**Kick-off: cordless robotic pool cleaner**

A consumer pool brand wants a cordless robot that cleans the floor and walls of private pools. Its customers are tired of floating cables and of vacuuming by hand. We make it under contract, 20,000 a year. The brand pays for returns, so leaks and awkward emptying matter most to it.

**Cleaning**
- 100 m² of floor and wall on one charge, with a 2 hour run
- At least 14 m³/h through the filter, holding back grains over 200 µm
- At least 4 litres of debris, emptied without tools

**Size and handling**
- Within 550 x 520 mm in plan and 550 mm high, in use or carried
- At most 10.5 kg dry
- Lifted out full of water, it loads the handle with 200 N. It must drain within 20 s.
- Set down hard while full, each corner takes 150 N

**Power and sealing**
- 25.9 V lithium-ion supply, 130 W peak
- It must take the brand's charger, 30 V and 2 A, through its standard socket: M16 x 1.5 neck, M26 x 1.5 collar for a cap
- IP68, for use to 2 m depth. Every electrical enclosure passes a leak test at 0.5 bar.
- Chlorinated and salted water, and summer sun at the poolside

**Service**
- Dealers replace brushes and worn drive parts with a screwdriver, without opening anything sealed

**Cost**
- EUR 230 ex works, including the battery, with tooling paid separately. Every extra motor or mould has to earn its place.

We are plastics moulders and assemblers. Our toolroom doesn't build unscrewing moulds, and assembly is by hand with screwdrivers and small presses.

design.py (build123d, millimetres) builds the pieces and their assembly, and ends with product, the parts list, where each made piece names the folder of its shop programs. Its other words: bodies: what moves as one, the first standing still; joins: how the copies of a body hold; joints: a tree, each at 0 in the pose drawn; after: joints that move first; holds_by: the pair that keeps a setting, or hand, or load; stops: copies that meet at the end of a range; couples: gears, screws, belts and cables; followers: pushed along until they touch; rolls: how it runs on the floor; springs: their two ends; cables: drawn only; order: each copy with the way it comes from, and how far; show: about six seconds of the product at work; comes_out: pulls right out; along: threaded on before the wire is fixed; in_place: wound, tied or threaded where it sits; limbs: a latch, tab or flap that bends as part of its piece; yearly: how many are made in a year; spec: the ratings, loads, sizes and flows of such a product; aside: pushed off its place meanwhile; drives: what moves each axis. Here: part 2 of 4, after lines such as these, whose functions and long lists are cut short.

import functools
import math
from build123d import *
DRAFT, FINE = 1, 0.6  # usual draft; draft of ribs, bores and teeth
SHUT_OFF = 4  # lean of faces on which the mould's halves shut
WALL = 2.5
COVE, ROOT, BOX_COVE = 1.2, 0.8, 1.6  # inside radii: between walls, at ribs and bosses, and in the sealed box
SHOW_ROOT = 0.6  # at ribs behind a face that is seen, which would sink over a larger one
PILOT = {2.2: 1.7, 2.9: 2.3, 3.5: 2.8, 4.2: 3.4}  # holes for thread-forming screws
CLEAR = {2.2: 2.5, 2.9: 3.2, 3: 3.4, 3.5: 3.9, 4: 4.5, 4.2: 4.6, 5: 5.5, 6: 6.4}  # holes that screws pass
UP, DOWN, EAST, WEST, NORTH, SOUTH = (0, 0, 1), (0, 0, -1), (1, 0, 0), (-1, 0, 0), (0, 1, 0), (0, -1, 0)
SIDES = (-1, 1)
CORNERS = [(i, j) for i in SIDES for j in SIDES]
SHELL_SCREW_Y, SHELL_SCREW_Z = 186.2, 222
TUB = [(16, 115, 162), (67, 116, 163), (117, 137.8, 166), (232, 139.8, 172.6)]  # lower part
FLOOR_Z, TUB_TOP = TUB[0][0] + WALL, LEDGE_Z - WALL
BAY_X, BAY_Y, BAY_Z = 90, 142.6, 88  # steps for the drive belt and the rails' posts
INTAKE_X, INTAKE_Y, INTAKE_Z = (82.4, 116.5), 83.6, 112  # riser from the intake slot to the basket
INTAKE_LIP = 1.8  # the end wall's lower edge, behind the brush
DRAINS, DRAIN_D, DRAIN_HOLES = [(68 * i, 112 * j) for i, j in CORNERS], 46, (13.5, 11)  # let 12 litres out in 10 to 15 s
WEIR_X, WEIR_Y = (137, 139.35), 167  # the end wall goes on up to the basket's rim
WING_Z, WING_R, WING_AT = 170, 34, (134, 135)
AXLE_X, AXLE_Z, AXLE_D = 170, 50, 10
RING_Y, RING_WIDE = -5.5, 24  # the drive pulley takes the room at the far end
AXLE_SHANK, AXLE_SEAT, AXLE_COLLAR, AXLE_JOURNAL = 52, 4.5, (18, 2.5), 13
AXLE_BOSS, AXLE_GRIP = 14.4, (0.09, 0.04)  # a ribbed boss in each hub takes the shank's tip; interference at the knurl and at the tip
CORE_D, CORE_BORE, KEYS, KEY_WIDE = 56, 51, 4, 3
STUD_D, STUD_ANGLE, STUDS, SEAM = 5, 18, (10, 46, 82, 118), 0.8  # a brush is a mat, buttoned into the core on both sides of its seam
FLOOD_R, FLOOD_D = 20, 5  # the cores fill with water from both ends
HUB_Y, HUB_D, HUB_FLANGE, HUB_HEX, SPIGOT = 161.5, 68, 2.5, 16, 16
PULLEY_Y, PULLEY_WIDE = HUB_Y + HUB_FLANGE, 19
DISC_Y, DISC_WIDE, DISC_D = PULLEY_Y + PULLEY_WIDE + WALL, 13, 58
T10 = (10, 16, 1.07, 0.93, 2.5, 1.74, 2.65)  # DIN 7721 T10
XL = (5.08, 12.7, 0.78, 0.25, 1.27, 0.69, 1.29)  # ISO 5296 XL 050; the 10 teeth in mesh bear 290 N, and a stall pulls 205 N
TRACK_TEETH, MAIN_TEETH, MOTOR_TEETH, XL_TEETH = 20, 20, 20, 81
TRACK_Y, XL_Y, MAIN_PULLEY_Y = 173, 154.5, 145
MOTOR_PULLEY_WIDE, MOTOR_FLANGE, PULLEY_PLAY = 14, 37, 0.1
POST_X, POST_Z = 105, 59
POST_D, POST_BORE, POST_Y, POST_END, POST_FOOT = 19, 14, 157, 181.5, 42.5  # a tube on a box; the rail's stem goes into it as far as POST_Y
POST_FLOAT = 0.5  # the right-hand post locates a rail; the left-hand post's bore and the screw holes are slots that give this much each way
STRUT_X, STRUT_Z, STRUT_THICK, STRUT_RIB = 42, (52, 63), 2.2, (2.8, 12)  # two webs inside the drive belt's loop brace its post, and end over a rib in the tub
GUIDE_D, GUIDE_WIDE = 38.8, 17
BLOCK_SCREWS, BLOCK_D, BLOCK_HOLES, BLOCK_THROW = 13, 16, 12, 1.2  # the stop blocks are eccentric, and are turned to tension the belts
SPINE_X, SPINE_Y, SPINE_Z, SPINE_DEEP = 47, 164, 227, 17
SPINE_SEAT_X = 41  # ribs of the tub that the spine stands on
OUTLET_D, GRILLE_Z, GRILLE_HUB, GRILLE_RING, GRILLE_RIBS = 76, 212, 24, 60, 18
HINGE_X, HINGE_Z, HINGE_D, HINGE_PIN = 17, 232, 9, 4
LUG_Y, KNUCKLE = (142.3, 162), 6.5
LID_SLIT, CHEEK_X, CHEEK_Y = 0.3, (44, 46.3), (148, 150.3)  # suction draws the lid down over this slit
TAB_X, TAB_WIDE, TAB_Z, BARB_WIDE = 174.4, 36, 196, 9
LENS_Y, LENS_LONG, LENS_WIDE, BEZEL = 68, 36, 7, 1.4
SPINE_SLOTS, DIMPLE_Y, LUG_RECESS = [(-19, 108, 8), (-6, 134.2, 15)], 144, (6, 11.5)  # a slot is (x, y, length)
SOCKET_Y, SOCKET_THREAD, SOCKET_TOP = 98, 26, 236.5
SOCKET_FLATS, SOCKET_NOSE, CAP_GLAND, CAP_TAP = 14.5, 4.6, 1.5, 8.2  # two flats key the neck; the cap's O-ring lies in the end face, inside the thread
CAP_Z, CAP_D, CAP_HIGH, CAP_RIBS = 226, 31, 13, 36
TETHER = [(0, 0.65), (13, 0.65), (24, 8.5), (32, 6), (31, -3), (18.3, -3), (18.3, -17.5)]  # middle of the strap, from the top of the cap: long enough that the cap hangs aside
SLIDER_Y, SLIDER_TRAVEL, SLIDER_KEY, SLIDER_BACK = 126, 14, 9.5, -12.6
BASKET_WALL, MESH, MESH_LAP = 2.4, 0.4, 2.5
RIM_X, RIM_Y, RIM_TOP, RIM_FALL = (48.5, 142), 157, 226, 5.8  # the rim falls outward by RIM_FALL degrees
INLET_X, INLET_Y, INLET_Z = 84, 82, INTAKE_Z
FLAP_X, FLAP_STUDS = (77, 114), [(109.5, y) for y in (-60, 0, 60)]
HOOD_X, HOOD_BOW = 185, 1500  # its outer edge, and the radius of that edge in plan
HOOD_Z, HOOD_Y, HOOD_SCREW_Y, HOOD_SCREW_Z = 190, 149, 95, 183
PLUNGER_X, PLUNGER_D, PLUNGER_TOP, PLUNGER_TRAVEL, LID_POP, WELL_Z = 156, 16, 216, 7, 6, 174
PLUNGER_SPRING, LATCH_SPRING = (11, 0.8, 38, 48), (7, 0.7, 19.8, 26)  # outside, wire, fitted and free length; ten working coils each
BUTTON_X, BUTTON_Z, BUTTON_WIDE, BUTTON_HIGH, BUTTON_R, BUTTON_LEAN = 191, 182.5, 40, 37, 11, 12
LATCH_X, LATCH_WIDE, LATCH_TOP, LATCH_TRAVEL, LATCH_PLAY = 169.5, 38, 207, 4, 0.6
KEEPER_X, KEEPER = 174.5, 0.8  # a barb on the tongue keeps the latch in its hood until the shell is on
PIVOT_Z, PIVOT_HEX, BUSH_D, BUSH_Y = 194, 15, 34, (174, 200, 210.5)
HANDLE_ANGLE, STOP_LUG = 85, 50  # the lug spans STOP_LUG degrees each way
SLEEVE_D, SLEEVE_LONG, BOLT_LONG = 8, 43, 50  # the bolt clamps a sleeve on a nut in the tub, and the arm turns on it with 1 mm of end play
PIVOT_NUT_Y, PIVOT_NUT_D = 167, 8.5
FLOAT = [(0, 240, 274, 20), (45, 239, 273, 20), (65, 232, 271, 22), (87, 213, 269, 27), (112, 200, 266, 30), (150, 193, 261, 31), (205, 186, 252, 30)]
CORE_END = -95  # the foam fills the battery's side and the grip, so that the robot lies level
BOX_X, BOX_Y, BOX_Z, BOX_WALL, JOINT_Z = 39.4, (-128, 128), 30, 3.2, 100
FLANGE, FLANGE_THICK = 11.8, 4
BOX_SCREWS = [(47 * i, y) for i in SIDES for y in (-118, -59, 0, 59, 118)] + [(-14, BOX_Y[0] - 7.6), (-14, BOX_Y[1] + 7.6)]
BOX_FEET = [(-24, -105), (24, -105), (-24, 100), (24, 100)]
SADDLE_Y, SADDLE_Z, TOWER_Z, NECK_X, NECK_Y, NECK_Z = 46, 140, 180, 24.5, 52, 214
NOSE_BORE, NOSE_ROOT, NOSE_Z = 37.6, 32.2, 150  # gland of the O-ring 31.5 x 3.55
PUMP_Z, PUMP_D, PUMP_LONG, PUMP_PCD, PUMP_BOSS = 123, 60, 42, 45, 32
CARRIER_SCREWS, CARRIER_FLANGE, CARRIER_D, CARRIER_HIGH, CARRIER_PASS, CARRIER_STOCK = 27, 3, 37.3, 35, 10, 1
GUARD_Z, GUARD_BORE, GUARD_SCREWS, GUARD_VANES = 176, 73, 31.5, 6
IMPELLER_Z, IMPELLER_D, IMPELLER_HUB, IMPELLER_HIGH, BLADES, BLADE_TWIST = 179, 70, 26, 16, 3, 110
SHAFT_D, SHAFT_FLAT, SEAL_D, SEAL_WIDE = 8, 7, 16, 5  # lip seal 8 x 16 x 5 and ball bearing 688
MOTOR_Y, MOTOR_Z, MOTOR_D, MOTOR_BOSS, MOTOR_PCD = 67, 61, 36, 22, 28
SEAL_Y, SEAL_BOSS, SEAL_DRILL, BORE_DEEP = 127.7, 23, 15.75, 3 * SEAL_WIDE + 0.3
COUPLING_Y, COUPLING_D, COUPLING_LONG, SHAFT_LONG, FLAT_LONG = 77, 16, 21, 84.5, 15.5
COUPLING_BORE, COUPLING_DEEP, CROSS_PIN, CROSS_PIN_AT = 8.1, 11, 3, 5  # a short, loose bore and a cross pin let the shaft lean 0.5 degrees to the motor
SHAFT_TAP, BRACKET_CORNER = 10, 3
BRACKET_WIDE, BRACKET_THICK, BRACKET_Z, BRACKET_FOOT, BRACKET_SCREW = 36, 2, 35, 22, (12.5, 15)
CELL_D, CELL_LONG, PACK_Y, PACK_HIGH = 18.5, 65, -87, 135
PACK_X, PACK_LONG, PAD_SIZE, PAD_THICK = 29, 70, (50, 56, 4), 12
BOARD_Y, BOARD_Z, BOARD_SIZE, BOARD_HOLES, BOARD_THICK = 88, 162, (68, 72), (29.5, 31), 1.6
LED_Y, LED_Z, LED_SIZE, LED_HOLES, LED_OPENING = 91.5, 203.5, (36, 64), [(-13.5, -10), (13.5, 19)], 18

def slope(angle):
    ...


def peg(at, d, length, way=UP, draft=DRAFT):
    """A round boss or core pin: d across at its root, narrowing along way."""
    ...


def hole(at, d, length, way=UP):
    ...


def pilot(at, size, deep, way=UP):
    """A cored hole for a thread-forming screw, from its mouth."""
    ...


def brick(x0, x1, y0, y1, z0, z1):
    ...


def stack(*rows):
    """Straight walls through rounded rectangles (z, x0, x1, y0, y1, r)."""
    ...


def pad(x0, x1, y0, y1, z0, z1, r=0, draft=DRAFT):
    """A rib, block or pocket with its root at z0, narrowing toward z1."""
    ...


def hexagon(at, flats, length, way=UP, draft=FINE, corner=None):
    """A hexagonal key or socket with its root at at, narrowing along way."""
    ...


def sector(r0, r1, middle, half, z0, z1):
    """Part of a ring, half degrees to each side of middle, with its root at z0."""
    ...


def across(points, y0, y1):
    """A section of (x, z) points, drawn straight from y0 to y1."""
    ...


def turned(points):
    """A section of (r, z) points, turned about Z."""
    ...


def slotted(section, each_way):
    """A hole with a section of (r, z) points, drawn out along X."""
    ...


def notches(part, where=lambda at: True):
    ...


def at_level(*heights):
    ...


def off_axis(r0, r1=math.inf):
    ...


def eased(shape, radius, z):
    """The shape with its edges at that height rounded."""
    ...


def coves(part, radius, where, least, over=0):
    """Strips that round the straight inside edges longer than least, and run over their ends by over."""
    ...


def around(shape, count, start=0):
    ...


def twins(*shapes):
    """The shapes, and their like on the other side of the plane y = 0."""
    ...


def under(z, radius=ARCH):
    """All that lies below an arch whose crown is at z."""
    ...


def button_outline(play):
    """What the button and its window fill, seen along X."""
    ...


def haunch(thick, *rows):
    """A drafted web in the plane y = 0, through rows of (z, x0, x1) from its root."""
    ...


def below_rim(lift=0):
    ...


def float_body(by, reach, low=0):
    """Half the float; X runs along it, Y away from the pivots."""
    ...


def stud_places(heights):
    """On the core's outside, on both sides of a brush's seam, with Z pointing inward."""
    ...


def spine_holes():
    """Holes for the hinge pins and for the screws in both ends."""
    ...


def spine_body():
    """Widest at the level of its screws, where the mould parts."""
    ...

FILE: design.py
def make_spine():
    low, roof, wall_y = SPINE_Z - SPINE_DEEP, SPINE_Z - WALL, TUB[-1][2] - WALL
    with BuildPart() as spine:
        add(spine_body())
        fillet(spine.edges().group_by(Axis.Z)[-1], 1.2)
        add(pad(WALL - SPINE_X, SPINE_X - WALL, WALL - SPINE_Y, SPINE_Y - WALL, low, roof, COVE + 0.3, FINE), mode=Mode.SUBTRACT)
        add(peg((0, 0, roof + 1), OUTLET_D + 4.6, roof + 1 - GRILLE_Z + 4, DOWN))  # outlet well
        fillet(notches(spine.part), 1)
        add([peg((0, 0, SPINE_Z), OUTLET_D, SPINE_Z - GRILLE_Z, DOWN), peg((0, 0, GRILLE_Z - 4), OUTLET_D - 0.4, 4)], mode=Mode.SUBTRACT)
        with BuildSketch(Plane.XY.offset(GRILLE_Z)):
            with PolarLocations(0, GRILLE_RIBS):
                SlotArc(Edge.make_three_point_arc((GRILLE_HUB / 2 - 1, 0), (25, 2.4), (OUTLET_D / 2 - 2, 12.5)), 1.6)
            Circle(GRILLE_HUB / 2)
            add(Face(Wire.make_circle(GRILLE_RING / 2 + 0.8), [Wire.make_circle(GRILLE_RING / 2 - 0.8)]))
        extrude(amount=3)
        add(hole((0, 0, GRILLE_Z + 2.5), 4, 1), mode=Mode.SUBTRACT)
        add(twins(pad(0.5 - SPINE_X, SPINE_X - 0.5, SPINE_Y - 2, SPINE_Y + 5.2, SHELL_SCREW_Z, roof)))  # stands on the tub's ribs, and closes the gap to its wall
        add(twins(pad(1 - SPINE_X, SPINE_X - 1, LUG_Y[0] - 4.3, LUG_Y[0] - 2.5, roof + 1, roof - 9)))  # ribs under the inner heels
        for side in SIDES:
            add(pad(side * (SPINE_X - 1), side * (SPINE_X + 5), -RIM_Y, RIM_Y, SHELL_SCREW_Z, RIM_TOP - 2.35))  # ledge for the basket
            add(twins(pad(side * (SPINE_X - 2), side * (RIM_X[0] + 0.1), 110, 116, SHELL_SCREW_Z + 1, RIM_TOP)))  # guides of the basket
            add(twins(pad(side * 5, side * 12, SPINE_Y - 2, SPINE_Y + 4.9, roof - 1, SPINE_Z)))  # seats of the outer heels
            x = side * HINGE_X
            lug = across([(x - HINGE_D / 2 - 0.1, SPINE_Z - 1), (x + HINGE_D / 2 + 0.1, SPINE_Z - 1), (x + HINGE_D / 2, HINGE_Z), (x - HINGE_D / 2, HINGE_Z)], *LUG_Y)
            lug = lug.fuse(hole((x, LUG_Y[0], HINGE_Z), HINGE_D, LUG_Y[1] - LUG_Y[0], NORTH)) & pad(-40, 40, *LUG_Y, SPINE_Z - 1, HINGE_Z + 6)
            add(twins(lug.solid()))
        web = across([(-4.2, SHELL_SCREW_Z), (4.2, SHELL_SCREW_Z), (4.3, roof + 2), (-4.3, roof + 2)], wall_y - 20, wall_y)
        boss = hole((0, wall_y, SHELL_SCREW_Z), 8.4, 20, SOUTH).fuse(web).clean() & tub_body(WALL)
        add(twins((boss & pad(-9, 9, wall_y - 20, 180, roof + 2, low)).solid()))  # screw bosses
        fillet(notches(spine.part, lambda at: at_level(roof)(at) and abs(at.X) < HINGE_X and abs(at.Y) < LUG_Y[0]), ROOT)
        with BuildSketch(Plane.XY.offset(SPINE_Z)):
            with Locations((0, LENS_Y)):
                SlotOverall(LENS_LONG + 0.8 + 2 * BEZEL, LENS_WIDE + 0.8 + 2 * BEZEL)
        extrude(amount=-BEZEL / 2, taper=60, mode=Mode.SUBTRACT)
        add([peg((0, DIMPLE_Y, SPINE_Z), 4.5, 0.5, DOWN, 45), *twins(*(pad(*(s * x for x in LUG_RECESS), LUG_Y[0] + 2, LUG_Y[1] - 2, SPINE_Z, SPINE_Z - 1.2, 0, 3) for s in SIDES))], mode=Mode.SUBTRACT)
        with BuildSketch(Plane.XY.offset(SPINE_Z)):
            for x, y, long in SPINE_SLOTS:
                with Locations((x, y)):
                    Rectangle(long, 1.8)
            with Locations((0, LENS_Y)):
                SlotOverall(LENS_LONG + 0.8, LENS_WIDE + 0.8)
            with Locations((0, SOCKET_Y)):
                Circle(CAP_D / 2 + 0.6)
            with Locations((-SLIDER_KEY / 2, SLIDER_Y)):
                SlotCenterToCenter(SLIDER_TRAVEL + SLIDER_KEY, 6.3)
            with Locations((0, SOCKET_Y + TETHER[-1][0])):
                Rectangle(8.4, 1.4)
        extrude(amount=-WALL, mode=Mode.SUBTRACT)
        add(spine_holes(), mode=Mode.SUBTRACT)
    return spine.part


def tub_x(z):
    """The outside of the tub's upper end wall at that height."""
    (z0, x0, _), (z1, x1, _) = TUB[-2:]
    return x0 + (x1 - x0) * (z - z0) / (z1 - z0)


def tub_y(z):
    (z0, _, y0), (z1, _, y1) = TUB[-2:]
    return y0 + (y1 - y0) * (z - z0) / (z1 - z0)


def hood_body(by, low):
    plan = peg((HOOD_X - HOOD_BOW, 0, low), 2 * (HOOD_BOW - by), HOOD_Z - low + 1, UP, 4).rotate(Axis((HOOD_X - HOOD_BOW, 0, 0), UP), 180)
    return (plan & pad(tub_x(low) + by, 200, by - HOOD_Y, HOOD_Y - by, low, HOOD_Z - by, 0)).solid()


def button_way():
    return pad(LATCH_X + 11, 200, -BUTTON_WIDE / 2 - 1.8, BUTTON_WIDE / 2 + 1.8, HOOD_Z + 1, HOOD_Z - 13, 0, SHUT_OFF)


def hood_pilots():
    return twins(peg((120, HOOD_SCREW_Y, HOOD_SCREW_Z), PILOT[3.5] + 0.5, 32, EAST, FINE))


def make_hood():
    low, roof, face = HOOD_Z - 12, HOOD_Z - WALL, LATCH_X + 11
    stop, guide = LATCH_X - LATCH_TRAVEL, LATCH_WIDE / 2 + 0.3
    with BuildPart() as hood:
        add(hood_body(0, low))
        chamfer(hood.edges().group_by(Axis.Z)[-1].sort_by(Axis.X)[-1], 2)
        add(hood_body(WALL, low), mode=Mode.SUBTRACT)
        chamfer(notches(hood.part, lambda at: at.X > face), COVE)
        fillet(notches(hood.part, lambda at: at.X < PLUNGER_X or abs(at.Y) > HOOD_SCREW_Y), COVE)
        add(button_way(), mode=Mode.SUBTRACT)
        add(peg((PLUNGER_X, 0, roof + 1), PLUNGER_D + 5.4, roof + 1 - WELL_Z, DOWN))  # well of the plunger
        add(twins(pad(PLUNGER_X + 6, face - 1, 5.2, 7.4, roof + 1, WELL_Z), pad(stop - 2, face - 1, guide, guide + 2, HOOD_Z - 1, HOOD_Z + 5), pad(stop - 2, stop, 12, guide + 1, HOOD_Z - 1, HOOD_Z + 5)))  # guides and stops of the latch
        add(pad(PLUNGER_X + 9, PLUNGER_X + 11.5, -6, 6, roof + 1, WELL_Z))  # seat of the latch spring
        x = tub_x(HOOD_SCREW_Z) + 1
        web = pad(x, x + 14, HOOD_SCREW_Y - 3.8, HOOD_SCREW_Y + 3.8, roof + 1, HOOD_SCREW_Z)
        add(twins(hole((x + 0.1, HOOD_SCREW_Y, HOOD_SCREW_Z), 7.4, 13.8, EAST).fuse(web).clean()))  # screw bosses
        add([peg((PLUNGER_X, 0, HOOD_Z), PLUNGER_D + 0.8, HOOD_Z - WELL_Z - 2, DOWN, FINE), hole((PLUNGER_X, 0, WELL_Z), 6.6, 3), *hood_pilots()], mode=Mode.SUBTRACT)
        add(brick(PLUNGER_X + 11.6, KEEPER_X + 0.3, -8, 8, WELL_Z, WELL_Z + KEEPER + 0.2), mode=Mode.SUBTRACT)  # the barb's way
        fillet(notches(hood.part, lambda at: at_level(roof, WELL_Z + 2)(at) and abs(at.Y) < PLUNGER_D), ROOT)
    return hood.part


def make_plunger():
    """Z up, with 0 at its top."""
    skirt, stem = PLUNGER_TOP - WELL_Z - 2 - PLUNGER_TRAVEL, PLUNGER_TOP - WELL_Z
    with BuildPart() as plunger:
        add(peg((0, 0, -skirt), PLUNGER_D, skirt, UP, FINE))
        fillet(plunger.edges().group_by(Axis.Z)[-1], 1)
        add(peg((0, 0, -skirt), PLUNGER_D - 3, skirt - 2, UP, FINE), mode=Mode.SUBTRACT)
        add(peg((0, 0, -1), 6.8, stem - 1, DOWN, FINE))
        add([peg((0, 0, -stem), PILOT[2.9] + 0.1, 20, UP, 0.55), peg((0, 0, 0), 3.4, stem - 22, DOWN, FINE), turned([(4.6, 0), (5.6, 0), (5.4, -0.5), (4.8, -0.5)])], mode=Mode.SUBTRACT)
    return plunger.part


def make_latch():
    face = lambda z, back=0: (BUTTON_X - (z - BUTTON_Z) * slope(BUTTON_LEAN) - back, z)
    low, high, web = BUTTON_Z - BUTTON_HIGH / 2, BUTTON_Z + BUTTON_HIGH / 2, HOOD_Z + 0.2
    nose = TAB_X - 0.2
    hook = [face(web, 1), face(web + WALL, 1), (LATCH_X + WALL, web + WALL), (LATCH_X + WALL, TAB_Z + 3 + LATCH_PLAY), (nose, TAB_Z + 3 + LATCH_PLAY), (nose, TAB_Z + 7), (LATCH_X + 1.5, LATCH_TOP), (LATCH_X, LATCH_TOP), (LATCH_X, web)]
    barb = [(KEEPER_X, WELL_Z - 0.2), (KEEPER_X, WELL_Z - 0.2 + KEEPER), (KEEPER_X - 0.6, WELL_Z - 0.2 + KEEPER), (KEEPER_X - 2.6, WELL_Z - 0.2)]
    tongue = [face(WELL_Z - 0.2, 1), *barb, (PLUNGER_X + 11, WELL_Z - 0.2), (PLUNGER_X + 11, WELL_Z - 2.7), face(WELL_Z - 2.7, 1)]
    stop = [face(low + 3, 2), face(low + 3, 6.3), face(low - 3, 6.3), face(low - 3, 4.4), face(low + 0.5, 4.4), face(low + 0.5, 2)]
    with BuildPart() as latch:
        with BuildSketch(Plane.XZ):
            Polygon(face(low - 1, WALL + 0.2), face(low - 1), face(high + 1), face(high + 1, WALL + 0.2), align=None)
        extrude(amount=BUTTON_WIDE / 2 + 1, both=True, taper=FINE)
        add(button_outline(0), mode=Mode.INTERSECT)
        for section, wide in ((hook, LATCH_WIDE), (tongue, 30), (stop, 16)):
            extrude(Face(Wire.make_polygon([(x, 0, z) for x, z in section])), amount=wide / 2, both=True, taper=FINE)
        fillet(notches(latch.part, lambda at: WELL_Z - 3 < at.Z < TAB_Z and abs(at.X - KEEPER_X) > 1), SHOW_ROOT)
        add([hole((*face(z, 0.2)[:1], -6, z), 1.6, 12, NORTH) for z in (BUTTON_Z + 2, BUTTON_Z + 6, BUTTON_Z + 10)])  # grip ridges
        seat = PLUNGER_X + 11.5 + LATCH_SPRING[2]
        add([peg((seat + 2.4, 0, BUTTON_Z - 0.5), 7.6, 2.4, WEST, 3), peg((seat, 0, BUTTON_Z - 0.5), 4.4, 4, WEST, 3)])  # seat of the spring
    return latch.part


def facing(at, way, x_dir=None):
    """A place whose Z points along way."""
    return Location(Plane(at, x_dir=x_dir, z_dir=way))


def pitch_radius(belt, teeth):
    return belt[0] * teeth / (2 * math.pi)


def belt_centres(belt, teeth, big, small):
    """How far apart two pulleys stand in an endless belt."""
    r1, r2, span = pitch_radius(belt, big), pitch_radius(belt, small), 100
    for _ in range(20):
        lean = math.asin((r1 - r2) / span)
        span = (belt[0] * teeth - r1 * (math.pi + 2 * lean) - r2 * (math.pi - 2 * lean)) / (2 * math.cos(lean))
    return span


XL_CENTRES = belt_centres(XL, XL_TEETH, MAIN_TEETH, MOTOR_TEETH)
XL_RISE = math.degrees(math.asin((MOTOR_Z - AXLE_Z) / XL_CENTRES))
MOTOR_X = AXLE_X - XL_CENTRES * math.cos(math.radians(XL_RISE))
XL_LEAN = math.degrees(math.asin((pitch_radius(XL, MAIN_TEETH) - pitch_radius(XL, MOTOR_TEETH)) / XL_CENTRES))
XL_PHASE = pitch_radius(XL, MAIN_TEETH) * math.radians(XL_RISE - XL_LEAN)  # brings a tooth of the belt to the top of the main pulley


@functools.cache
def tub_body(by):
    body = stack(*((z + by * (k == 0), by - x, x - by, by - y, y - by, 5 - by) for k, (z, x, y) in enumerate(TUB)))
    step = [(BAY_Y - by, 8), (BAY_Y - by + 1.4, BAY_Z + by - 1), (200, BAY_Z + by + 1), (200, 8)]
    far = Solid.extrude(Face(Wire.make_polygon([(-200, y, z) for y, z in step])), (400, 0, 0))
    corner = (far & Solid.extrude(Face(Wire.make_polygon([(x - by, y, 0) for x, y in ((BAY_X + 2, 130), (200, 130), (200, 200), (BAY_X, 200))])), (1.1, 0, 100))).solid().mirror(Plane.XZ)
    body = (body - [far, corner, corner.mirror(Plane.YZ)]).solid()
    return body.fillet(COVE + by, notches(body))


def tub_side_holes(side):
    """What the side slides form in the tub's near (-1) or far (1) wall."""
    way, out = (0, -side, 0), lambda x, y, z: (x, side * y, z)
    holes = [hexagon(out(0, BUSH_Y[1], PIVOT_Z), PIVOT_HEX + 0.15, BUSH_Y[1] - BUSH_Y[0], way, corner=UP), hole(out(0, 190, PIVOT_Z), PIVOT_NUT_D, 24, way)]
    holes += [peg(out(0, 190, SHELL_SCREW_Z), CLEAR[4.2] + 0.5, 21, way, FINE), *(pilot(out(s * POST_X, POST_Y, POST_Z), 4.2, 14, way) for s in SIDES)]
    return holes + [hole((MOTOR_X, 160, MOTOR_Z), SEAL_BOSS + 1, 20.5, SOUTH)] * (side > 0)


def tub_end_holes(side):
    return twins(hole((side * 200, HOOD_SCREW_Y, HOOD_SCREW_Z), CLEAR[3.5], 64.5, (-side, 0, 0)))


def tub_wing():
    """Carries the side wall on round a corner of the shell."""
    rings = []
    for z, less in ((WING_Z, 0.6), (TUB_TOP, 0)):
        arcs = [Edge.make_three_point_arc(*(Vector(*WING_AT, z) + Vector(r, 0).rotate(Axis.Z, a) for a in (29 + 2 * less, 58, 92))) for r in (WING_R - less, WING_R - 2.8 + less)]
        rings.append(Wire([arcs[0], Edge.make_line(arcs[0] @ 1, arcs[1] @ 1), arcs[1], Edge.make_line(arcs[1] @ 0, arcs[0] @ 0)]))
    return (Solid.make_loft(rings, ruled=True) - tub_body(WALL / 2)).solid()


def intake_bore(by=0):
    """Inside the riser: its three free walls lean with their outsides."""
    lean = (INTAKE_Z - TUB[0][0]) * slope(DRAFT)
    lip = TUB[0][1] - INTAKE_LIP
    rows = [(TUB[0][0], 0, lip), (INTAKE_Z, lean, lip - (INTAKE_Z - TUB[0][0]) * slope(FINE))]
    return stack(*((z, INTAKE_X[0] + WALL + t - by, x + by, WALL + t - INTAKE_Y - by, INTAKE_Y - WALL - t + by, 1.5 + by) for z, t, x in rows))


def tub_post(give):
    """Carries a rail and a guide roller; the rail's stem has give each way along X. Y up, and Z outward from the wall of the bay"""
    tall, seat, shoulder, low = POST_END - BAY_Y, POST_Y - BAY_Y, TRACK_Y - GUIDE_WIDE / 2 - 0.5 - BAY_Y, POST_FOOT - POST_Z
    r, bore = POST_D / 2, lambda z: POST_BORE / 2 - (tall - z) * slope(FINE)
    with BuildPart() as post:
        add([peg((0, 0, 0), POST_D, tall, UP, FINE), pad(-r - 0.1, r + 0.1, low, -1, 0, shoulder, 1.5, FINE)])
        add([pad(s * (r - 2.6), s * (r - 0.2), 24 - POST_Z, BAY_Z + 1 - POST_Z, 0, 4.4) for s in SIDES])  # lead its load into floor and roof
        add(pad(2.2 - r, r - 2.2, low + 2.2, -r - 0.2, shoulder, 1, 0.8, FINE), mode=Mode.SUBTRACT)
        section = [(0, tall), (bore(tall) + 0.5, tall), (bore(tall), tall - 0.5), (bore(1), 1), (0, 1)]
        add(slotted(section, give) if give else turned(section), mode=Mode.SUBTRACT)
        add(turned([(0, 1), (4.3, 1), (4.1, seat), (0, seat)]))  # boss of the rail's screw
    return post.part


def belt_strut():
    """Holds the drive belt's centres: two webs from the far right post toward the motor, and a rib behind their ends"""
    top, reach, (thick, deep) = TRACK_Y - GUIDE_WIDE / 2 - 1 - BAY_Y, POST_X - 2, STRUT_RIB
    web = haunch(STRUT_THICK, (0, STRUT_X - 4, reach), (6, STRUT_X - 3.8, reach - 0.1), (top, POST_X - 30, reach - 0.3))
    inside = [peg((POST_X, BAY_Y, POST_Z), POST_D - 2, 30, NORTH, FINE), brick(POST_X - POST_D / 2 + 1, POST_X, BAY_Y, TRACK_Y, POST_FOOT, POST_Z)]
    rib = pad(STRUT_X - thick / 2, STRUT_X + thick / 2, BAY_Y - WALL - deep, BAY_Y + 2, FLOOR_Z - 1, BAY_Z - 8, 0, FINE) & tub_body(WALL / 2)
    return [*((web.moved(facing((0, BAY_Y, z), NORTH, EAST)) - inside).solid() for z in STRUT_Z), rib.solid()]


def make_tub():
    with BuildPart() as tub:
        add(tub_body(0))
        add([w.mirror(plane) if plane else w for w in twins(tub_wing()) for plane in (None, Plane.YZ)])
        add(tub_body(WALL), mode=Mode.SUBTRACT)
        add(under(TUB_TOP), mode=Mode.INTERSECT)
        weir = pad(*WEIR_X, -WEIR_Y, WEIR_Y, 209, 220, 0, FINE) & below_rim()
        add(around((weir - (brick(0, 200, -RIM_Y - 0.6, RIM_Y + 0.6, 200, 230) - below_rim(-2 - LID_SLIT))).solid(), 2))
        riser = pad(INTAKE_X[0], INTAKE_X[1] + 0.7, -INTAKE_Y, INTAKE_Y, FLOOR_Z - 1, INTAKE_Z, 4) & tub_body(WALL / 2)
        add(around(riser, 2))
        fillet(notches(tub.part, at_level(FLOOR_Z)), COVE)
        add(coves(tub.part, COVE, lambda at: abs(at.Z - BAY_Z - WALL) < 1 and abs(at.Y) > POST_Y, 25) + coves(tub.part, COVE, lambda at: at.Z < AXLE_Z, 25, COVE))  # along the bays and risers
        add(around(intake_bore(), 2), mode=Mode.SUBTRACT)
        add([(peg((x, y, FLOOR_Z), 12, WALL) - brick(x - 7, x + 7, y - 7, y, 0, 30)).solid() for x, y in BOX_FEET])  # seats of the sealed unit
        add([h for x, y in BOX_FEET for h in (hole((x, y, FLOOR_Z), 8, WALL), hole((x, y, FLOOR_Z), CLEAR[3.5], WALL, DOWN))], mode=Mode.SUBTRACT)
        for x, y in DRAINS:
            add([hole((x, y, FLOOR_Z), 5.1, WALL, DOWN), *(h.moved(Pos(x, y)) for h in around(hole((DRAIN_HOLES[0], 0, FLOOR_Z), DRAIN_HOLES[1], WALL, DOWN), 6))], mode=Mode.SUBTRACT)
        for side in SIDES:
            way = (0, side, 0)
            post = [tub_post(POST_FLOAT * (s < 0)).moved(facing((s * POST_X, side * BAY_Y, POST_Z), way, (-side, 0, 0))) for s in SIDES]
            seats = [(pad(x - 1.4, x + 1.4, side * (SPINE_Y + 1.8), side * 180, 160, SHELL_SCREW_Z, 0, FINE) & tub_body(WALL / 2)).solid() for x in (-SPINE_SEAT_X, SPINE_SEAT_X)]
            seats.append(pad(-7.5, 7.5, side * (PIVOT_NUT_Y - 0.1), side * (PIVOT_NUT_Y + 2.3), PIVOT_Z - 18, PIVOT_Z + 7.5, 0, 0.5))
            wall = tub_y(PIVOT_Z) - 1.5
            gussets = [stack((0, -34, 34, -1.2, 1.2), (17, -10, 10, -0.9, 0.9)), stack((-0.6, -1.2, 1.2, -34, 0), (17, -0.9, 0.9, -10, 0))]
            add([*post, *seats, peg((0, side * wall, PIVOT_Z), 23, 187.5 - wall, way), peg((0, side * (tub_y(SHELL_SCREW_Z) - 1), SHELL_SCREW_Z), 9, SHELL_SCREW_Y - WALL - tub_y(SHELL_SCREW_Z) + 0.8, way)])
            add([g.moved(facing((0, side * wall, PIVOT_Z), way, (-side, 0, 0))) for g in gussets])
            add(tub_side_holes(side) + tub_end_holes(side), mode=Mode.SUBTRACT)
        add(belt_strut())
        fillet(notches(tub.part, lambda at: STRUT_X - 5 < at.X < BAY_X and at.Y > BAY_Y - WALL - STRUT_RIB[1] - 1 and at.Z < BAY_Z - 7), COVE)
    return tub.part


def make_drain_valve():
    """An umbrella valve under the floor: suction holds it shut, and it lets the water out on lifting."""
    with BuildPart() as valve:
        add(turned([(0, -2.2), (6, -2.2), (DRAIN_D / 2, -1), (DRAIN_D / 2, 0), (2.5, 0), (2.5, WALL), (3.1, WALL), (3.1, WALL + 0.6), (1.5, 7), (0, 7)]))
    return valve.part


def make_inlet_flap():
    with BuildPart() as flap:
        add(pad(*FLAP_X, 4 - INLET_Y, INLET_Y - 4, 0, 1.5, 3, 0))
        stud = turned([(0, 0), (1.55, 0), (1.55, -BASKET_WALL), (2.1, -BASKET_WALL), (2.1, -BASKET_WALL - 0.5), (1, -5), (0, -5)])
        add([stud.moved(Pos(*at)) for at in FLAP_STUDS])
    return flap.part


def make_float_core():
    """Closed-cell foam"""
    with BuildPart() as core:
        add(float_body(WALL + 0.2, FLOAT[-1][0] - 7) & brick(CORE_END, 300, 0, 300, -1, 50))
        mirror(about=Plane.XY)
    return core.part


def make_pivot_bush():
    """Z outward from the floor of its cup, Y up. A hollow block stops the arm's lug."""
    inner, floor, outer = (y - BUSH_Y[1] for y in BUSH_Y)
    with BuildPart() as bush:
        add(peg((0, 0, outer), BUSH_D, outer, DOWN))
        fillet(bush.edges().group_by(Axis.Z)[0], 1.5)
        add(peg((0, 0, outer), BUSH_D - 4.4, outer - WALL, DOWN), mode=Mode.SUBTRACT)
        add([peg((0, 0, WALL), 12, outer - WALL), hexagon((0, 0, 0), PIVOT_HEX, -inner, DOWN, corner=NORTH)])
        stop = 180 - HANDLE_ANGLE - STOP_LUG
        add(sector(5, BUSH_D / 2 - 1.2, 90, stop, WALL, outer))
        add(sector(8.2, BUSH_D / 2 - 3, 90, stop - 17, outer, WALL), mode=Mode.SUBTRACT)
        fillet(notches(bush.part), 1)
        add([peg((0, 0, inner), SLEEVE_D + 0.7, -inner + 0.1, UP, 0.5), peg((0, 0, outer), SLEEVE_D + 0.45, outer, DOWN, 0.5)], mode=Mode.SUBTRACT)
    return bush.part


def core_profile(length):
    """Extruded PVC tube with keys inside for the hubs and outside for the brushes"""
    with BuildPart() as core:
        with BuildSketch():
            Circle(CORE_D / 2)
            Circle(CORE_BORE / 2, mode=Mode.SUBTRACT)
            with PolarLocations(CORE_D / 2, KEYS):
                Rectangle(2, KEY_WIDE)
            with PolarLocations(CORE_BORE / 2, KEYS, 180 / KEYS):
                Rectangle(4, KEY_WIDE)
        extrude(amount=length)
    return core.part


def core_holes():
    return stud_places([HUB_Y + RING_Y + s * (RING_WIDE / 2 + z) for s in SIDES for z in STUDS])


def make_core(length):
    with BuildPart() as core:
        add(core_profile(length))
        add([hole((0, 0, -1), STUD_D, 5).moved(place) for place in core_holes()], mode=Mode.SUBTRACT)
    return core.part


def make_drive_core():
    return make_core(HUB_Y + MAIN_PULLEY_Y)


def make_idle_core():
    return make_core(2 * HUB_Y)


def teeth(belt, count, z0, z1, draft=FINE):
    """A toothed rim with a gap at +X, narrowing from z0 to z1, and true to the standard in the middle."""
    pitch, wide, back, land, depth, tip, root = belt
    rings = []
    for z, less in ((z, s * abs(z1 - z0) / 2 * slope(draft)) for z, s in zip((z0, z1), SIDES)):
        r, gap = pitch_radius(belt, count) - land - less, 0.04 * pitch + less
        low = r - depth - 0.15
        points = [Vector(x, s * y, z).rotate(Axis.Z, 360 * k / count) for k in range(count) for x, y, s in ((math.sqrt(r * r - (root + gap) ** 2), root + gap, -1), (low, tip + gap * 0.6, -1), (low, tip + gap * 0.6, 1), (math.sqrt(r * r - (root + gap) ** 2), root + gap, 1))]
        crowns = [Edge.make_three_point_arc(points[4 * k + 3], Vector(r, 0, z).rotate(Axis.Z, 360 * (k + 0.5) / count), points[(4 * k + 4) % len(points)]) for k in range(count)]
        rings.append(Wire([e for k in range(count) for e in (*(Edge.make_line(points[4 * k + i], points[4 * k + i + 1]) for i in range(3)), crowns[k])]))
    return Solid.make_loft(rings, ruled=True)


def hex_key(y0, y1, play=0):
    """The hubs' hexagon between two distances from the middle of the robot, with Z = 0 at y0."""
    return hexagon((0, 0, 0), HUB_HEX + play - 2 * (y0 - PULLEY_Y) * slope(FINE), y1 - y0, corner=EAST)


def flood_holes(z):
    return around(hole((FLOOD_R, 0, z), FLOOD_D, WALL), 6)


def shank_radius(deep):
    """The stub axle's shank so far under its collar: straight for the knurl, then tapered."""
    return AXLE_D / 2 - max(deep - AXLE_SEAT, 0) * slope(DRAFT)


def hub_web(root, spigot_z):
    """The boss round the axle's shank, and the ribs that tie it to the spigot"""
    tip = spigot_z - SPIGOT
    return [peg((0, 0, root), AXLE_BOSS, root - tip, DOWN, FINE), *spokes(AXLE_BOSS / 2 - 1, CORE_BORE / 2 - 1.5, root, tip + 3)]


def hub_features(spigot_z, key_y):
    """What both kinds of hub add and cut: spigot with key slots, hexagon, and the axle's bore."""
    end, tip = DISC_Y + DISC_WIDE - HUB_Y, spigot_z - SPIGOT
    r = CORE_BORE / 2 - 0.1  # cemented into the core; the keys carry the torque
    tube = turned([(r, spigot_z), (r, spigot_z - 2.5), (r - 0.28, tip + 0.6), (r - 0.85, tip), (r - 2.3, tip), (r - 2.6, spigot_z)])
    slots = around(pad(20, 28, -KEY_WIDE / 2 - 0.45, KEY_WIDE / 2 + 0.45, tip, spigot_z, 0, 0.5), KEYS, 180 / KEYS)
    grips = ((0, AXLE_GRIP[0]), (AXLE_SEAT, AXLE_GRIP[0]), (AXLE_SHANK, AXLE_GRIP[1]))
    seat = turned([(0, end), *((shank_radius(deep) - grip / 2, end - deep) for deep, grip in grips), (0, end - AXLE_SHANK)])
    bore = [seat, peg((0, 0, tip), AXLE_D - 0.6, end - AXLE_SHANK - tip)]
    relief = Solid.make_torus(r + ROOT, ROOT).moved(Pos(0, 0, spigot_z))  # at the spigot's root: lets the core seat and takes spare cement
    return [tube - slots, hex_key(key_y, DISC_Y + DISC_WIDE).moved(Pos(0, 0, key_y - HUB_Y))], [*bore, *flood_holes(spigot_z), *flood_holes(spigot_z - 1), relief]

def make_roller_hub():
    adds, cuts = hub_features(0, PULLEY_Y)
    with BuildPart() as hub:
        add(hole((0, 0, 0), HUB_D, HUB_FLANGE))
        add(adds + hub_web(0, 0))
        fillet(notches(hub.part, off_axis(0, CORE_BORE / 2 - 2)), ROOT)
        add(cuts, mode=Mode.SUBTRACT)
    return hub.part


def make_main_pulley():
    flange = MAIN_PULLEY_Y - HUB_Y
    adds, cuts = hub_features(flange, HUB_Y)
    with BuildPart() as pulley:
        add([hole((0, 0, flange), CORE_D, WALL), teeth(XL, MAIN_TEETH, flange + WALL, 0)])
        add(adds)
        add(peg((0, 0, flange), 24, -flange - WALL), mode=Mode.SUBTRACT)
        add([rib - make_washer(26, CORE_D, -flange).moved(Pos(0, 0, flange + 1)) for rib in hub_web(-WALL, flange)])  # the ribs stay inside the teeth
        fillet(notches(pulley.part, lambda at: at.Z < -1 and off_axis(0, CORE_BORE / 2 - 2)(at) and not at_level(flange + WALL)(at)), ROOT)
        fillet(notches(pulley.part, at_level(flange + WALL)), 0.6)  # within the belt's side play
        add(cuts, mode=Mode.SUBTRACT)
    return pulley.part


def make_track_flange():
    """Keeps the track and the drive belt apart at the main pulley."""
    with BuildPart() as flange:
        add(hole((0, 0, 0), HUB_D, HUB_FLANGE))
        add([hex_key(HUB_Y, PULLEY_Y, 0.1), *flood_holes(0)], mode=Mode.SUBTRACT)
    return flange.part


def spokes(r0, r1, z0, z1, count=6):
    return around(pad(r0, r1, -0.9, 0.9, z0, z1, 0, FINE), count, 30)


def make_track_pulley():
    with BuildPart() as pulley:
        add([teeth(T10, TRACK_TEETH, PULLEY_WIDE, 0), hole((0, 0, PULLEY_WIDE), HUB_D, WALL)])
        add(peg((0, 0, 0), 51.6, PULLEY_WIDE), mode=Mode.SUBTRACT)
        add([peg((0, 0, PULLEY_WIDE), 22.4, PULLEY_WIDE, DOWN), *spokes(10, 26.5, PULLEY_WIDE, 3)])
        fillet(notches(pulley.part, lambda at: off_axis(0, 26)(at) or at_level(PULLEY_WIDE)(at)), ROOT)
        add([hex_key(PULLEY_Y, DISC_Y, 0.1), hexagon((0, 0, 0), HUB_HEX + 2 * ROOT + 0.1, 1, UP, 45, EAST), *flood_holes(PULLEY_WIDE)], mode=Mode.SUBTRACT)  # the lead-in clears the radius at the hub's key
    return pulley.part


def make_end_disc():
    roof = DISC_WIDE - WALL
    with BuildPart() as disc:
        add(peg((0, 0, 0), DISC_D, DISC_WIDE))
        fillet(disc.edges().group_by(Axis.Z)[-1], 1.5)
        add(peg((0, 0, 0), DISC_D - 2 * WALL, roof), mode=Mode.SUBTRACT)
        add([peg((0, 0, roof), 22, roof, DOWN), *spokes(10, DISC_D / 2 - 1.5, roof, 2)])
        fillet(notches(disc.part), ROOT)
        add([hex_key(DISC_Y, DISC_Y + DISC_WIDE, 0.1), *flood_holes(roof)], mode=Mode.SUBTRACT)
    return disc.part


def axle_profile():
    r, (collar, thick) = AXLE_D / 2, AXLE_COLLAR
    end = thick + AXLE_JOURNAL
    return [(0, -AXLE_SHANK), (shank_radius(AXLE_SHANK) - 0.45, -AXLE_SHANK), (shank_radius(AXLE_SHANK - 1), 1 - AXLE_SHANK), (r, -AXLE_SEAT), (r, 0), (collar / 2 - 0.4, 0), (collar / 2, 0.4), (collar / 2, thick - 0.4), (collar / 2 - 0.4, thick), (r, thick), (r, end - 0.8), (r - 0.8, end), (0, end)]


def make_stub_axle():
    """The shank is knurled where it is pressed into its hub"""
    with BuildPart() as axle:
        add(turned(axle_profile()))
    return axle.part


def make_stop_block():
    """Water-lubricated eccentric bush, in the middle of its range; Z as in the rail"""
    with BuildPart() as block:
        with BuildSketch(Plane.XY.offset(3.5)):
            Circle(BLOCK_SCREWS + 3.8)
            with PolarLocations(BLOCK_SCREWS, BLOCK_HOLES):
                Circle(CLEAR[2.9] / 2, mode=Mode.SUBTRACT)
        extrude(amount=WALL)
        add([peg((0, 0, 6), BLOCK_D + 0.1, 9, UP, FINE), peg((0, -BLOCK_THROW, 3.5), BLOCK_D, 3, DOWN)])
        add([peg((0, -BLOCK_THROW, 0.5), AXLE_D + 0.5, 14.5, UP, 0.5), peg((0, -BLOCK_THROW, 0.5), AXLE_D + 2.5, 1.2, UP, 45)], mode=Mode.SUBTRACT)
    return block.part


def make_guide_roller():
    """Carries the upper run of a T10 belt"""
    with BuildPart() as roller:
        add(peg((0, 0, 0), GUIDE_D, GUIDE_WIDE, UP, FINE))
        add(peg((0, 0, 0), GUIDE_D - 4.4, GUIDE_WIDE - 2, UP, FINE), mode=Mode.SUBTRACT)
        add([peg((0, 0, GUIDE_WIDE - 2), POST_D + 4, GUIDE_WIDE - 2, DOWN, FINE), *spokes(10.5, GUIDE_D / 2 - 1.5, GUIDE_WIDE - 2, 2)])
        fillet(notches(roller.part), 1)
        fillet(roller.edges().group_by(Axis.Z)[-1], 1)
        add([peg((0, 0, 0), POST_D - 0.15, GUIDE_WIDE, UP, FINE), peg((0, 0, 0), POST_D + 0.85, 0.7, UP, 45)], mode=Mode.SUBTRACT)
    return roller.part


def make_belt(belt, big, small, span, phase=0):
    """An endless toothed belt round a pulley at the origin and one at X = span."""
    pitch, wide, back, land, depth, tip, root = belt
    r1, r2 = pitch_radius(belt, big), pitch_radius(belt, small)
    lean = math.asin((r1 - r2) / span)
    run, wrap = span * math.cos(lean), r2 * (math.pi - 2 * lean)
    length = 2 * run + wrap + r1 * (math.pi + 2 * lean)

    def spot(s, h):
        s %= length
        if s < run:
            return (r1 + h) * math.sin(lean) + s * math.cos(lean), (r1 + h) * math.cos(lean) - s * math.sin(lean)
        if s < run + wrap:
            return span + (r2 + h) * math.sin(lean + (s - run) / r2), (r2 + h) * math.cos(lean + (s - run) / r2)
        if s < 2 * run + wrap:
            x, y = spot(min(2 * run + wrap - s, run - 1e-9), h)
            return x, -y
        return (r1 + h) * math.sin(lean + (s - length) / r1), (r1 + h) * math.cos(lean + (s - length) / r1)

    tooth = [(-root, 0), (-tip, depth), (tip, depth), (root, 0), (pitch / 2, 0)]
    a, b, c, d = (spot(s, back) for s in (0, run, run + wrap, 2 * run + wrap))
    with BuildPart() as part:
        with BuildSketch():
            with BuildLine():
                Line(a, b)
                ThreePointArc(b, (span + r2 + back, 0), c)
                Line(c, d)
                ThreePointArc(d, (-r1 - back, 0), a)
            make_face()
            Polygon(*[spot(k * pitch + u + phase, 0.1 - land - h) for k in range(round(length / pitch)) for u, h in tooth][::-1], align=None, mode=Mode.SUBTRACT)
        extrude(amount=wide / 2, both=True)
    return part.part


def make_track_belt():
    return make_belt(T10, TRACK_TEETH, TRACK_TEETH, 2 * AXLE_X)


def make_drive_belt():
    return make_belt(XL, MAIN_TEETH, MOTOR_TEETH, XL_CENTRES, XL_PHASE)


def flatted(z0, z1, play=0, draft=0):
    """The end of an 8 mm shaft with its flat toward +X, or a bore for it that widens toward z0."""
    flat = SHAFT_FLAT - SHAFT_D / 2 + play / 2
    return (peg((0, 0, z1), SHAFT_D + play, z1 - z0, DOWN, -draft) - across([(flat + (z1 - z0) * slope(draft), z0), (9, z0), (9, z1), (flat, z1)], -9, 9)).solid()


def make_motor_pulley():
    """Sintered, since the flat presses with 110 MPa at a stall"""
    wide = MOTOR_PULLEY_WIDE
    with BuildPart() as pulley:
        add([teeth(XL, MOTOR_TEETH, wide, 0, 0), hole((0, 0, wide), MOTOR_FLANGE, 2)])
        add([flatted(0, wide, PULLEY_PLAY), hole((0, 0, wide), CLEAR[4], 2)], mode=Mode.SUBTRACT)
    return pulley.part


def shaft_steps():
    """The drive shaft's outside as (radius, z), from its small end."""
    r, seat = SHAFT_D / 2 - 0.01, SEAL_Y - COUPLING_Y
    return [(r - 0.4, SHAFT_LONG), (r, SHAFT_LONG - 1), (r, seat), (5.2, seat), (5.2, COUPLING_LONG), (COUPLING_D / 2 - 0.5, COUPLING_LONG), (COUPLING_D / 2, COUPLING_LONG - 0.5), (COUPLING_D / 2, 0.5), (COUPLING_D / 2 - 0.5, 0)]


def drilled(d, deep, lead, drill=None, beyond=0):
    """A drilled or tapped hole with its chamfer, and the drill's hole and point beyond it."""
    r = (drill or d) / 2
    past = [(r, deep), (r, deep + beyond)] if beyond else []
    return turned([(0, 0), (d / 2 + lead, 0), (d / 2, lead), (d / 2, deep), *past, (0, deep + beyond + r * slope(20))])


def make_drive_shaft():
    """Takes the gearmotor's shaft out through the bearing and the seals"""
    with BuildPart() as shaft:
        add(turned([(0, SHAFT_LONG), *shaft_steps(), (0, 0)]))
        add(brick(SHAFT_FLAT - SHAFT_D / 2, 9, -9, 9, SHAFT_LONG - FLAT_LONG, SHAFT_LONG), mode=Mode.SUBTRACT)
        add([drilled(COUPLING_BORE, COUPLING_DEEP, 0.4), drilled(4, SHAFT_TAP, 0.2, 3.3, 3).moved(facing((0, 0, SHAFT_LONG), DOWN))], mode=Mode.SUBTRACT)
        add(hole((-COUPLING_D, 0, CROSS_PIN_AT), CROSS_PIN, 2 * COUPLING_D, EAST), mode=Mode.SUBTRACT)
    return shaft.part


def bolt_circle(pcd):
    return [(i * pcd / math.sqrt(8), j * pcd / math.sqrt(8)) for i, j in CORNERS]


def make_motor_bracket():
    """Y up and Z along the motor's shaft, from the gearbox's face"""
    t, foot = BRACKET_THICK, BRACKET_Z - MOTOR_Z
    with BuildPart() as bracket:
        with BuildSketch(Plane.YZ):
            Polygon((foot, 0), (MOTOR_D / 2, 0), (MOTOR_D / 2, t), (foot + t, t), (foot + t, BRACKET_FOOT), (foot, BRACKET_FOOT), align=None)
        extrude(amount=BRACKET_WIDE / 2, both=True)
        fillet(bracket.edges().filter_by(Axis.X).filter_by(lambda e: (e.center() - Vector(0, foot + t, t)).length < 0.1), t)
        fillet(bracket.edges().filter_by(Axis.X).filter_by(lambda e: (e.center() - Vector(0, foot, 0)).length < 0.1), 2 * t)
        fillet(bracket.edges().filter_by(Axis.Z).group_by(Axis.Y)[-1] + bracket.edges().filter_by(Axis.Y).group_by(Axis.Z)[-1], BRACKET_CORNER)
        with BuildSketch():
            Circle(MOTOR_BOSS / 2 + 0.05)
            for angle in (45, 135):
                SlotCenterToCenter(MOTOR_PCD, CLEAR[3], rotation=angle)
        extrude(amount=t, mode=Mode.SUBTRACT)
        add([hole((s * BRACKET_SCREW[0], foot, BRACKET_SCREW[1]), CLEAR[3.5], t, NORTH) for s in SIDES], mode=Mode.SUBTRACT)
    return bracket.part


def box_plan(out, z0, z1, draft=DRAFT):
    """The outline of the sealed box, let out all round."""
    return pad(-BOX_X - out, BOX_X + out, BOX_Y[0] - out, BOX_Y[1] + out, z0, z1, 10 + out, draft)


def seal_bore():
    """As moulded, with stock for the reamer."""
    r = SEAL_D / 2 - 0.25
    return [turned([(0, 0), (r, 0), (r - 0.2, BORE_DEEP), (6.5, BORE_DEEP), (6.45, 20), (0, 20)]).moved(facing((MOTOR_X, SEAL_Y + BORE_DEEP, MOTOR_Z), SOUTH))]


def box_base_blank():
    """The box's base as moulded."""
    floor, flange = BOX_Z + BOX_WALL, JOINT_Z - FLANGE_THICK
    feet = [(MOTOR_X + s * BRACKET_SCREW[0], MOTOR_Y + BRACKET_SCREW[1]) for s in SIDES]
    with BuildPart() as base:
        add(box_plan(0, JOINT_Z, BOX_Z))
        fillet(base.edges().group_by(Axis.Z)[0], 4)
        add([box_plan(FLANGE, JOINT_Z, flange), box_plan(-1.6, JOINT_Z, JOINT_Z + 2.5, 3)])
        fillet(notches(base.part, at_level(flange)), BOX_COVE)
        add(peg((MOTOR_X, BOX_Y[1] - 3, MOTOR_Z), SEAL_BOSS, SEAL_Y + BORE_DEEP + 3 - BOX_Y[1], NORTH))
        add([peg((x, y, flange), 8, 13, DOWN) for x, y in BOX_SCREWS] + [peg((x, y, BOX_Z), 8, BOX_Z - FLOOR_Z, DOWN) for x, y in BOX_FEET] + [peg((x, y, BOX_Z), 8, 10.5, DOWN) for x, y in feet])
        add([pad(x - math.copysign(9.5, x), x, y - 1, y + 1, flange, flange - 11) if abs(x) > BOX_X else pad(x - 1, x + 1, y - math.copysign(9.5, y), y, flange, flange - 11) for x, y in BOX_SCREWS])
        add(eased(box_plan(-BOX_WALL + 0.05, JOINT_Z + 3, floor), BOX_COVE, floor), mode=Mode.SUBTRACT)
        add(box_plan(3.8, JOINT_Z, JOINT_Z - 2.5, 0) - box_plan(0.6, JOINT_Z, JOINT_Z - 2.5, 0), mode=Mode.SUBTRACT)  # groove of the gasket
        back = PACK_Y + PACK_LONG / 2 + 0.3
        add([pad(x - 1.3, x + 1.3, BOX_Y[0] + 2, PACK_Y - PACK_LONG / 2 - 0.1, floor, floor + 20, 0, FINE) for x in (-18, 18)])
        add([pad(-36.5, 36.5, back, back + 2.4, floor, floor + 8.5), *(pad(i * (PACK_X + 0.2), i * 37.5, PACK_Y + j * 29 - 1.3, PACK_Y + j * 29 + 1.3, floor, floor + (15 if i == j == 1 else 45), 0, FINE) for i, j in CORNERS)])  # nest of the battery, low where the gearmotor passes on its way in
        add([peg((x, y, floor), 8, BRACKET_Z - floor) for x, y in feet])
        fillet(notches(base.part, lambda at: at.Z < BOX_Z + 0.1 or back - 1 < at.Y < BOX_Y[1] - 8 and at.Z < MOTOR_Z), ROOT)
        fillet(notches(base.part, lambda at: at.Y > BOX_Y[1] - 2 and abs(math.hypot(at.X - MOTOR_X, at.Z - MOTOR_Z) - SEAL_BOSS / 2) < 0.2), COVE)
        add([*(pilot((x, y, JOINT_Z), 3.5, 14, DOWN) for x, y in BOX_SCREWS), *(pilot((x, y, FLOOR_Z), 3.5, 12) for x, y in BOX_FEET), *(pilot((x, y, BRACKET_Z), 3.5, 12.5, DOWN) for x, y in feet), *seal_bore()], mode=Mode.SUBTRACT)
    return base.part


def make_box_base():
    with BuildPart() as base:
        add(box_base_blank())
        add(reamed_seat(BORE_DEEP).moved(facing((MOTOR_X, SEAL_Y + BORE_DEEP, MOTOR_Z), SOUTH)), mode=Mode.SUBTRACT)
    return base.part


def make_box_gasket():
    """Squeezed by a fifth"""
    with BuildPart() as gasket:
        add(box_plan(3.25, 0, 3.2, 0))
        add(box_plan(1.15, 0, 3.2, 0), mode=Mode.SUBTRACT)
    return gasket.part


def box_top_body(by):
    """Skirt, battery tower, board tower and neck, drawn in by a wall."""
    x, y0, y1, r = BOX_X + 1.8, BOX_Y[0] - 1.8, BOX_Y[1] + 1.8, 11.8 - by
    blocks = [(x, y0, y1, SADDLE_Z, r), (x, y0, -SADDLE_Y, TOWER_Z, r), (x, SADDLE_Y, y1, TOWER_Z, r), (NECK_X, NECK_Y, y1, NECK_Z, 7 - by)]
    return [eased(pad(by - x, x - by, a + by, b - by, JOINT_Z, z - by, r), BOX_COVE if by else 2, z - by) for x, a, b, z, r in blocks]


def make_box_top():
    saddle, neck = SADDLE_Z - BOX_WALL, NECK_Z - BOX_WALL
    carrier, guard = ([(i * d, j * d) for i, j in CORNERS] for d in (CARRIER_SCREWS, GUARD_SCREWS))
    board, led = [(i * BOARD_HOLES[0], BOARD_Y + j * BOARD_HOLES[1]) for i, j in CORNERS], [(x, LED_Y + y) for x, y in LED_HOLES]
    with BuildPart() as top:
        add([*box_top_body(0), box_plan(FLANGE, JOINT_Z, JOINT_Z + FLANGE_THICK), peg((0, 0, SADDLE_Z), NOSE_BORE + 6.8, NOSE_Z + 8 - SADDLE_Z)])
        add(box_top_body(BOX_WALL), mode=Mode.SUBTRACT)
        add([peg((x, y, SADDLE_Z), 9, GUARD_Z - SADDLE_Z) for x, y in guard])
        add([peg((x, y, saddle), 7.6, saddle - PUMP_Z - 3, DOWN) for x, y in carrier] + [peg((x, y, TOWER_Z - BOX_WALL), 6.6, TOWER_Z - BOX_WALL - BOARD_Z, DOWN) for x, y in board])
        add([peg((x, y, neck), 5.2, neck - LED_Z - BOARD_THICK, DOWN) for x, y in led])
        fillet(notches(top.part, lambda at: at_level(JOINT_Z + FLANGE_THICK)(at) or off_axis(0, NOSE_BORE)(at) and at_level(SADDLE_Z)(at)), BOX_COVE)
        fillet(notches(top.part, lambda at: at.Z > NOSE_Z + 8 or abs(at.Y) < SADDLE_Y), COVE)
        add(coves(top.part, BOX_COVE, at_level(SADDLE_Z), 25))
        r = NOSE_BORE / 2
        add(turned([(0, saddle), (r + 0.8, saddle), (r + 0.5, NOSE_Z - 3), (r, NOSE_Z - 1), (r, NOSE_Z + 4.8), (NOSE_ROOT / 2 + 0.3, NOSE_Z + 4.8), (NOSE_ROOT / 2 + 0.3, NOSE_Z + 8), (0, NOSE_Z + 8)]), mode=Mode.SUBTRACT)
        add([h for x, y in guard for h in (pilot((x, y, GUARD_Z), 3.5, 12, DOWN), peg((x, y, saddle - COVE), 4.4, GUARD_Z - saddle + COVE - 14.5))], mode=Mode.SUBTRACT)
        add([pilot((x, y, PUMP_Z + 3), 3.5, 11.5) for x, y in carrier] + [pilot((x, y, BOARD_Z), 2.9, 15) for x, y in board] + [hole((x, y, LED_Z + BOARD_THICK), PILOT[2.2], 5.6) for x, y in led], mode=Mode.SUBTRACT)
        add([hole((x, y, JOINT_Z), CLEAR[3.5], FLANGE_THICK) for x, y in BOX_SCREWS], mode=Mode.SUBTRACT)
        with BuildSketch(Plane.XY.offset(neck)):
            with Locations((0, LENS_Y)):
                SlotOverall(LENS_LONG + 0.1, LENS_WIDE + 0.1)
            with Locations((0, SOCKET_Y)):
                Circle(8.15)
            with Locations(*((0, SOCKET_Y + s * (SOCKET_FLATS / 2 + 1.1)) for s in SIDES)):
                Rectangle(16, 2, mode=Mode.SUBTRACT)
        extrude(amount=BOX_WALL, mode=Mode.SUBTRACT)
    return top.part


def carrier_blank():
    """The seal carrier as forged: a cup on a square flange."""
    low, top, r = -CARRIER_STOCK, CARRIER_HIGH + CARRIER_STOCK, CARRIER_D / 2 + CARRIER_STOCK
    with BuildPart() as blank:
        with BuildSketch(Plane.XY.offset(low)):
            RectangleRounded(2 * CARRIER_SCREWS + 9.5, 2 * CARRIER_SCREWS + 9.5, 4.75)
        extrude(amount=CARRIER_FLANGE - low, taper=3)
        add(peg((0, 0, top), 2 * r - 0.8, top - CARRIER_FLANGE, DOWN, -3))
        fillet(blank.edges().group_by(Axis.Z)[-1], 2)
        fillet(blank.edges().filter_by(GeomType.CIRCLE).filter_by(lambda e: e.is_closed).sort_by(Axis.Z)[0], 3)
        add(peg((0, 0, low), PUMP_BOSS - 2 * CARRIER_STOCK, 19, UP, 5), mode=Mode.SUBTRACT)
        fillet(blank.edges().filter_by(lambda e: abs(e.center().Z - low - 19) < 0.01), 4)
    return blank.part


def carrier_holes():
    """(place, diameter) of the holes for the screws into the box and into the motor."""
    return [((i * CARRIER_SCREWS, j * CARRIER_SCREWS), CLEAR[3.5]) for i, j in CORNERS] + [((x * PUMP_PCD / 2, y * PUMP_PCD / 2), CLEAR[3]) for x, y, _ in (EAST, NORTH, WEST, SOUTH)]


def reamed_seat(deep):
    """A seat of SEAL_D from its mouth, with the drill's hole and point beyond it."""
    r, drill = SEAL_D / 2, SEAL_DRILL / 2
    return turned([(0, 0), (r + 0.4, 0), (r, 0.4), (r, deep), (drill, deep), (drill, deep + 0.5), (0, deep + 0.5 + drill * slope(31))])


def make_seal_carrier():
    """Leads the pump motor's heat out into the water, and is hard anodised all over. O-ring 31.5 x 3.55 outside, two lip seals inside"""
    r, root, step, end = CARRIER_D / 2, NOSE_ROOT / 2, NOSE_Z - PUMP_Z, CARRIER_HIGH
    with BuildPart() as carrier:
        add(carrier_blank())
        add(turned([(0, 0), (50, 0), (50, CARRIER_FLANGE), (r, CARRIER_FLANGE), (r, step), (root, step), (root, end - 0.6), (root - 0.6, end), (0, end)]), mode=Mode.INTERSECT)
        add([reamed_seat(BORE_DEEP - SEAL_WIDE).moved(facing((0, 0, end), DOWN)), hole((0, 0, 0), CARRIER_PASS, end), hole((0, 0, 0), PUMP_BOSS + 0.1, 2.5)], mode=Mode.SUBTRACT)
        add([hole((*at, 0), d, CARRIER_FLANGE) for at, d in carrier_holes()], mode=Mode.SUBTRACT)
    return carrier.part


def blade_sweep(behind, ahead):
    """A screw surface of the impeller, made solid between two radial lines (offset at the hub, offset at the tip)."""
    r0, r1 = IMPELLER_HUB / 2 - 1, IMPELLER_D / 2 + 1
    polar = lambda r, angle: Vector(r, 0, 0).rotate(Axis.Z, angle)
    section = Face(Wire.make_polygon([polar(r0, behind[0]), polar(r1, behind[1]), polar(r1 + 4, (behind[1] + ahead[1]) / 2), polar(r1, ahead[1]), polar(r0, ahead[0])]))
    return Solid.extrude_linear_with_rotation(section, (0, 0, 0), (0, 0, IMPELLER_HIGH), BLADE_TWIST)


def blade_plan(radius, margin=0):
    """The sector that one blade fills, seen from above."""
    first, last = 8 - margin, BLADE_TWIST - 8 + margin
    a, b, c = (Vector(radius, 0, -1).rotate(Axis.Z, t) for t in (first, (first + last) / 2, last))
    return Solid.extrude(Face(Wire([Edge.make_line((0, 0, -1), a), Edge.make_three_point_arc(a, b, c), Edge.make_line(c, (0, 0, -1))])), (0, 0, IMPELLER_HIGH + 2))


def make_impeller():
    """Left-handed, so that its drag tightens its screw"""
    roof = IMPELLER_HIGH - 3
    blade = (blade_sweep((-7.5, -6.5), (7.5, 6.5)) & blade_plan(IMPELLER_D / 2)).solid().mirror(Plane.XZ)
    with BuildPart() as impeller:
        add(peg((0, 0, 0), IMPELLER_HUB, IMPELLER_HIGH, UP, FINE))
        add(around(blade, BLADES))
        add(peg((0, 0, 0), IMPELLER_HUB - 4.6, roof), mode=Mode.SUBTRACT)
        add([peg((0, 0, roof), 13.4, roof, DOWN), *spokes(5.5, IMPELLER_HUB / 2 - 1.5, roof, 2, BLADES)])
        add([flatted(0, roof, 0.02, FINE), hole((0, 0, roof), CLEAR[4], 3)], mode=Mode.SUBTRACT)
    return impeller.part


def make_impeller_guard():
    high, vane = GRILLE_Z - 4.3 - GUARD_Z, 7.5
    with BuildPart() as guard:
        with BuildSketch():
            with PolarLocations(GUARD_SCREWS * math.sqrt(2) - 4, 4, 45):
                SlotCenterToCenter(8, 10)
        extrude(amount=3)
        add(peg((0, 0, 0), GUARD_BORE + 4.8, high, UP, FINE))
        add(turned([(0, 0), (GUARD_BORE / 2 + 1, 0), (GUARD_BORE / 2, 2), (GUARD_BORE / 2 - 0.35, high), (0, high)]), mode=Mode.SUBTRACT)
        add([peg((0, 0, high), 20, vane, DOWN), *around(pad(9, GUARD_BORE / 2 + 0.5, -1.1, 1.1, high, high - vane, 0, 2), GUARD_VANES)])
        add([peg((0, 0, high - vane), 15.4, vane - 2.2), *(hole((i * GUARD_SCREWS, j * GUARD_SCREWS, 0), CLEAR[3.5], 3) for i, j in CORNERS)], mode=Mode.SUBTRACT)
    return guard.part


def make_lens():
    """Z from the top of the sealed box."""
    high = SPINE_Z + 0.3 - NECK_Z
    slot = lambda by, z0, z1, draft: pad(by - LENS_LONG / 2, LENS_LONG / 2 - by, by - LENS_WIDE / 2, LENS_WIDE / 2 - by, z0, z1, LENS_WIDE / 2 - by - 0.3, draft)
    with BuildPart() as lens:
        add(slot(0, 2, high, DRAFT))
        fillet(lens.edges().group_by(Axis.Z)[-1], 1.5)
        add([slot(-2.2, 0, 2, 0), slot(0, 0, -3, 0)])
        add(slot(1.5, -3, high - 1.8, DRAFT), mode=Mode.SUBTRACT)
    return lens.part
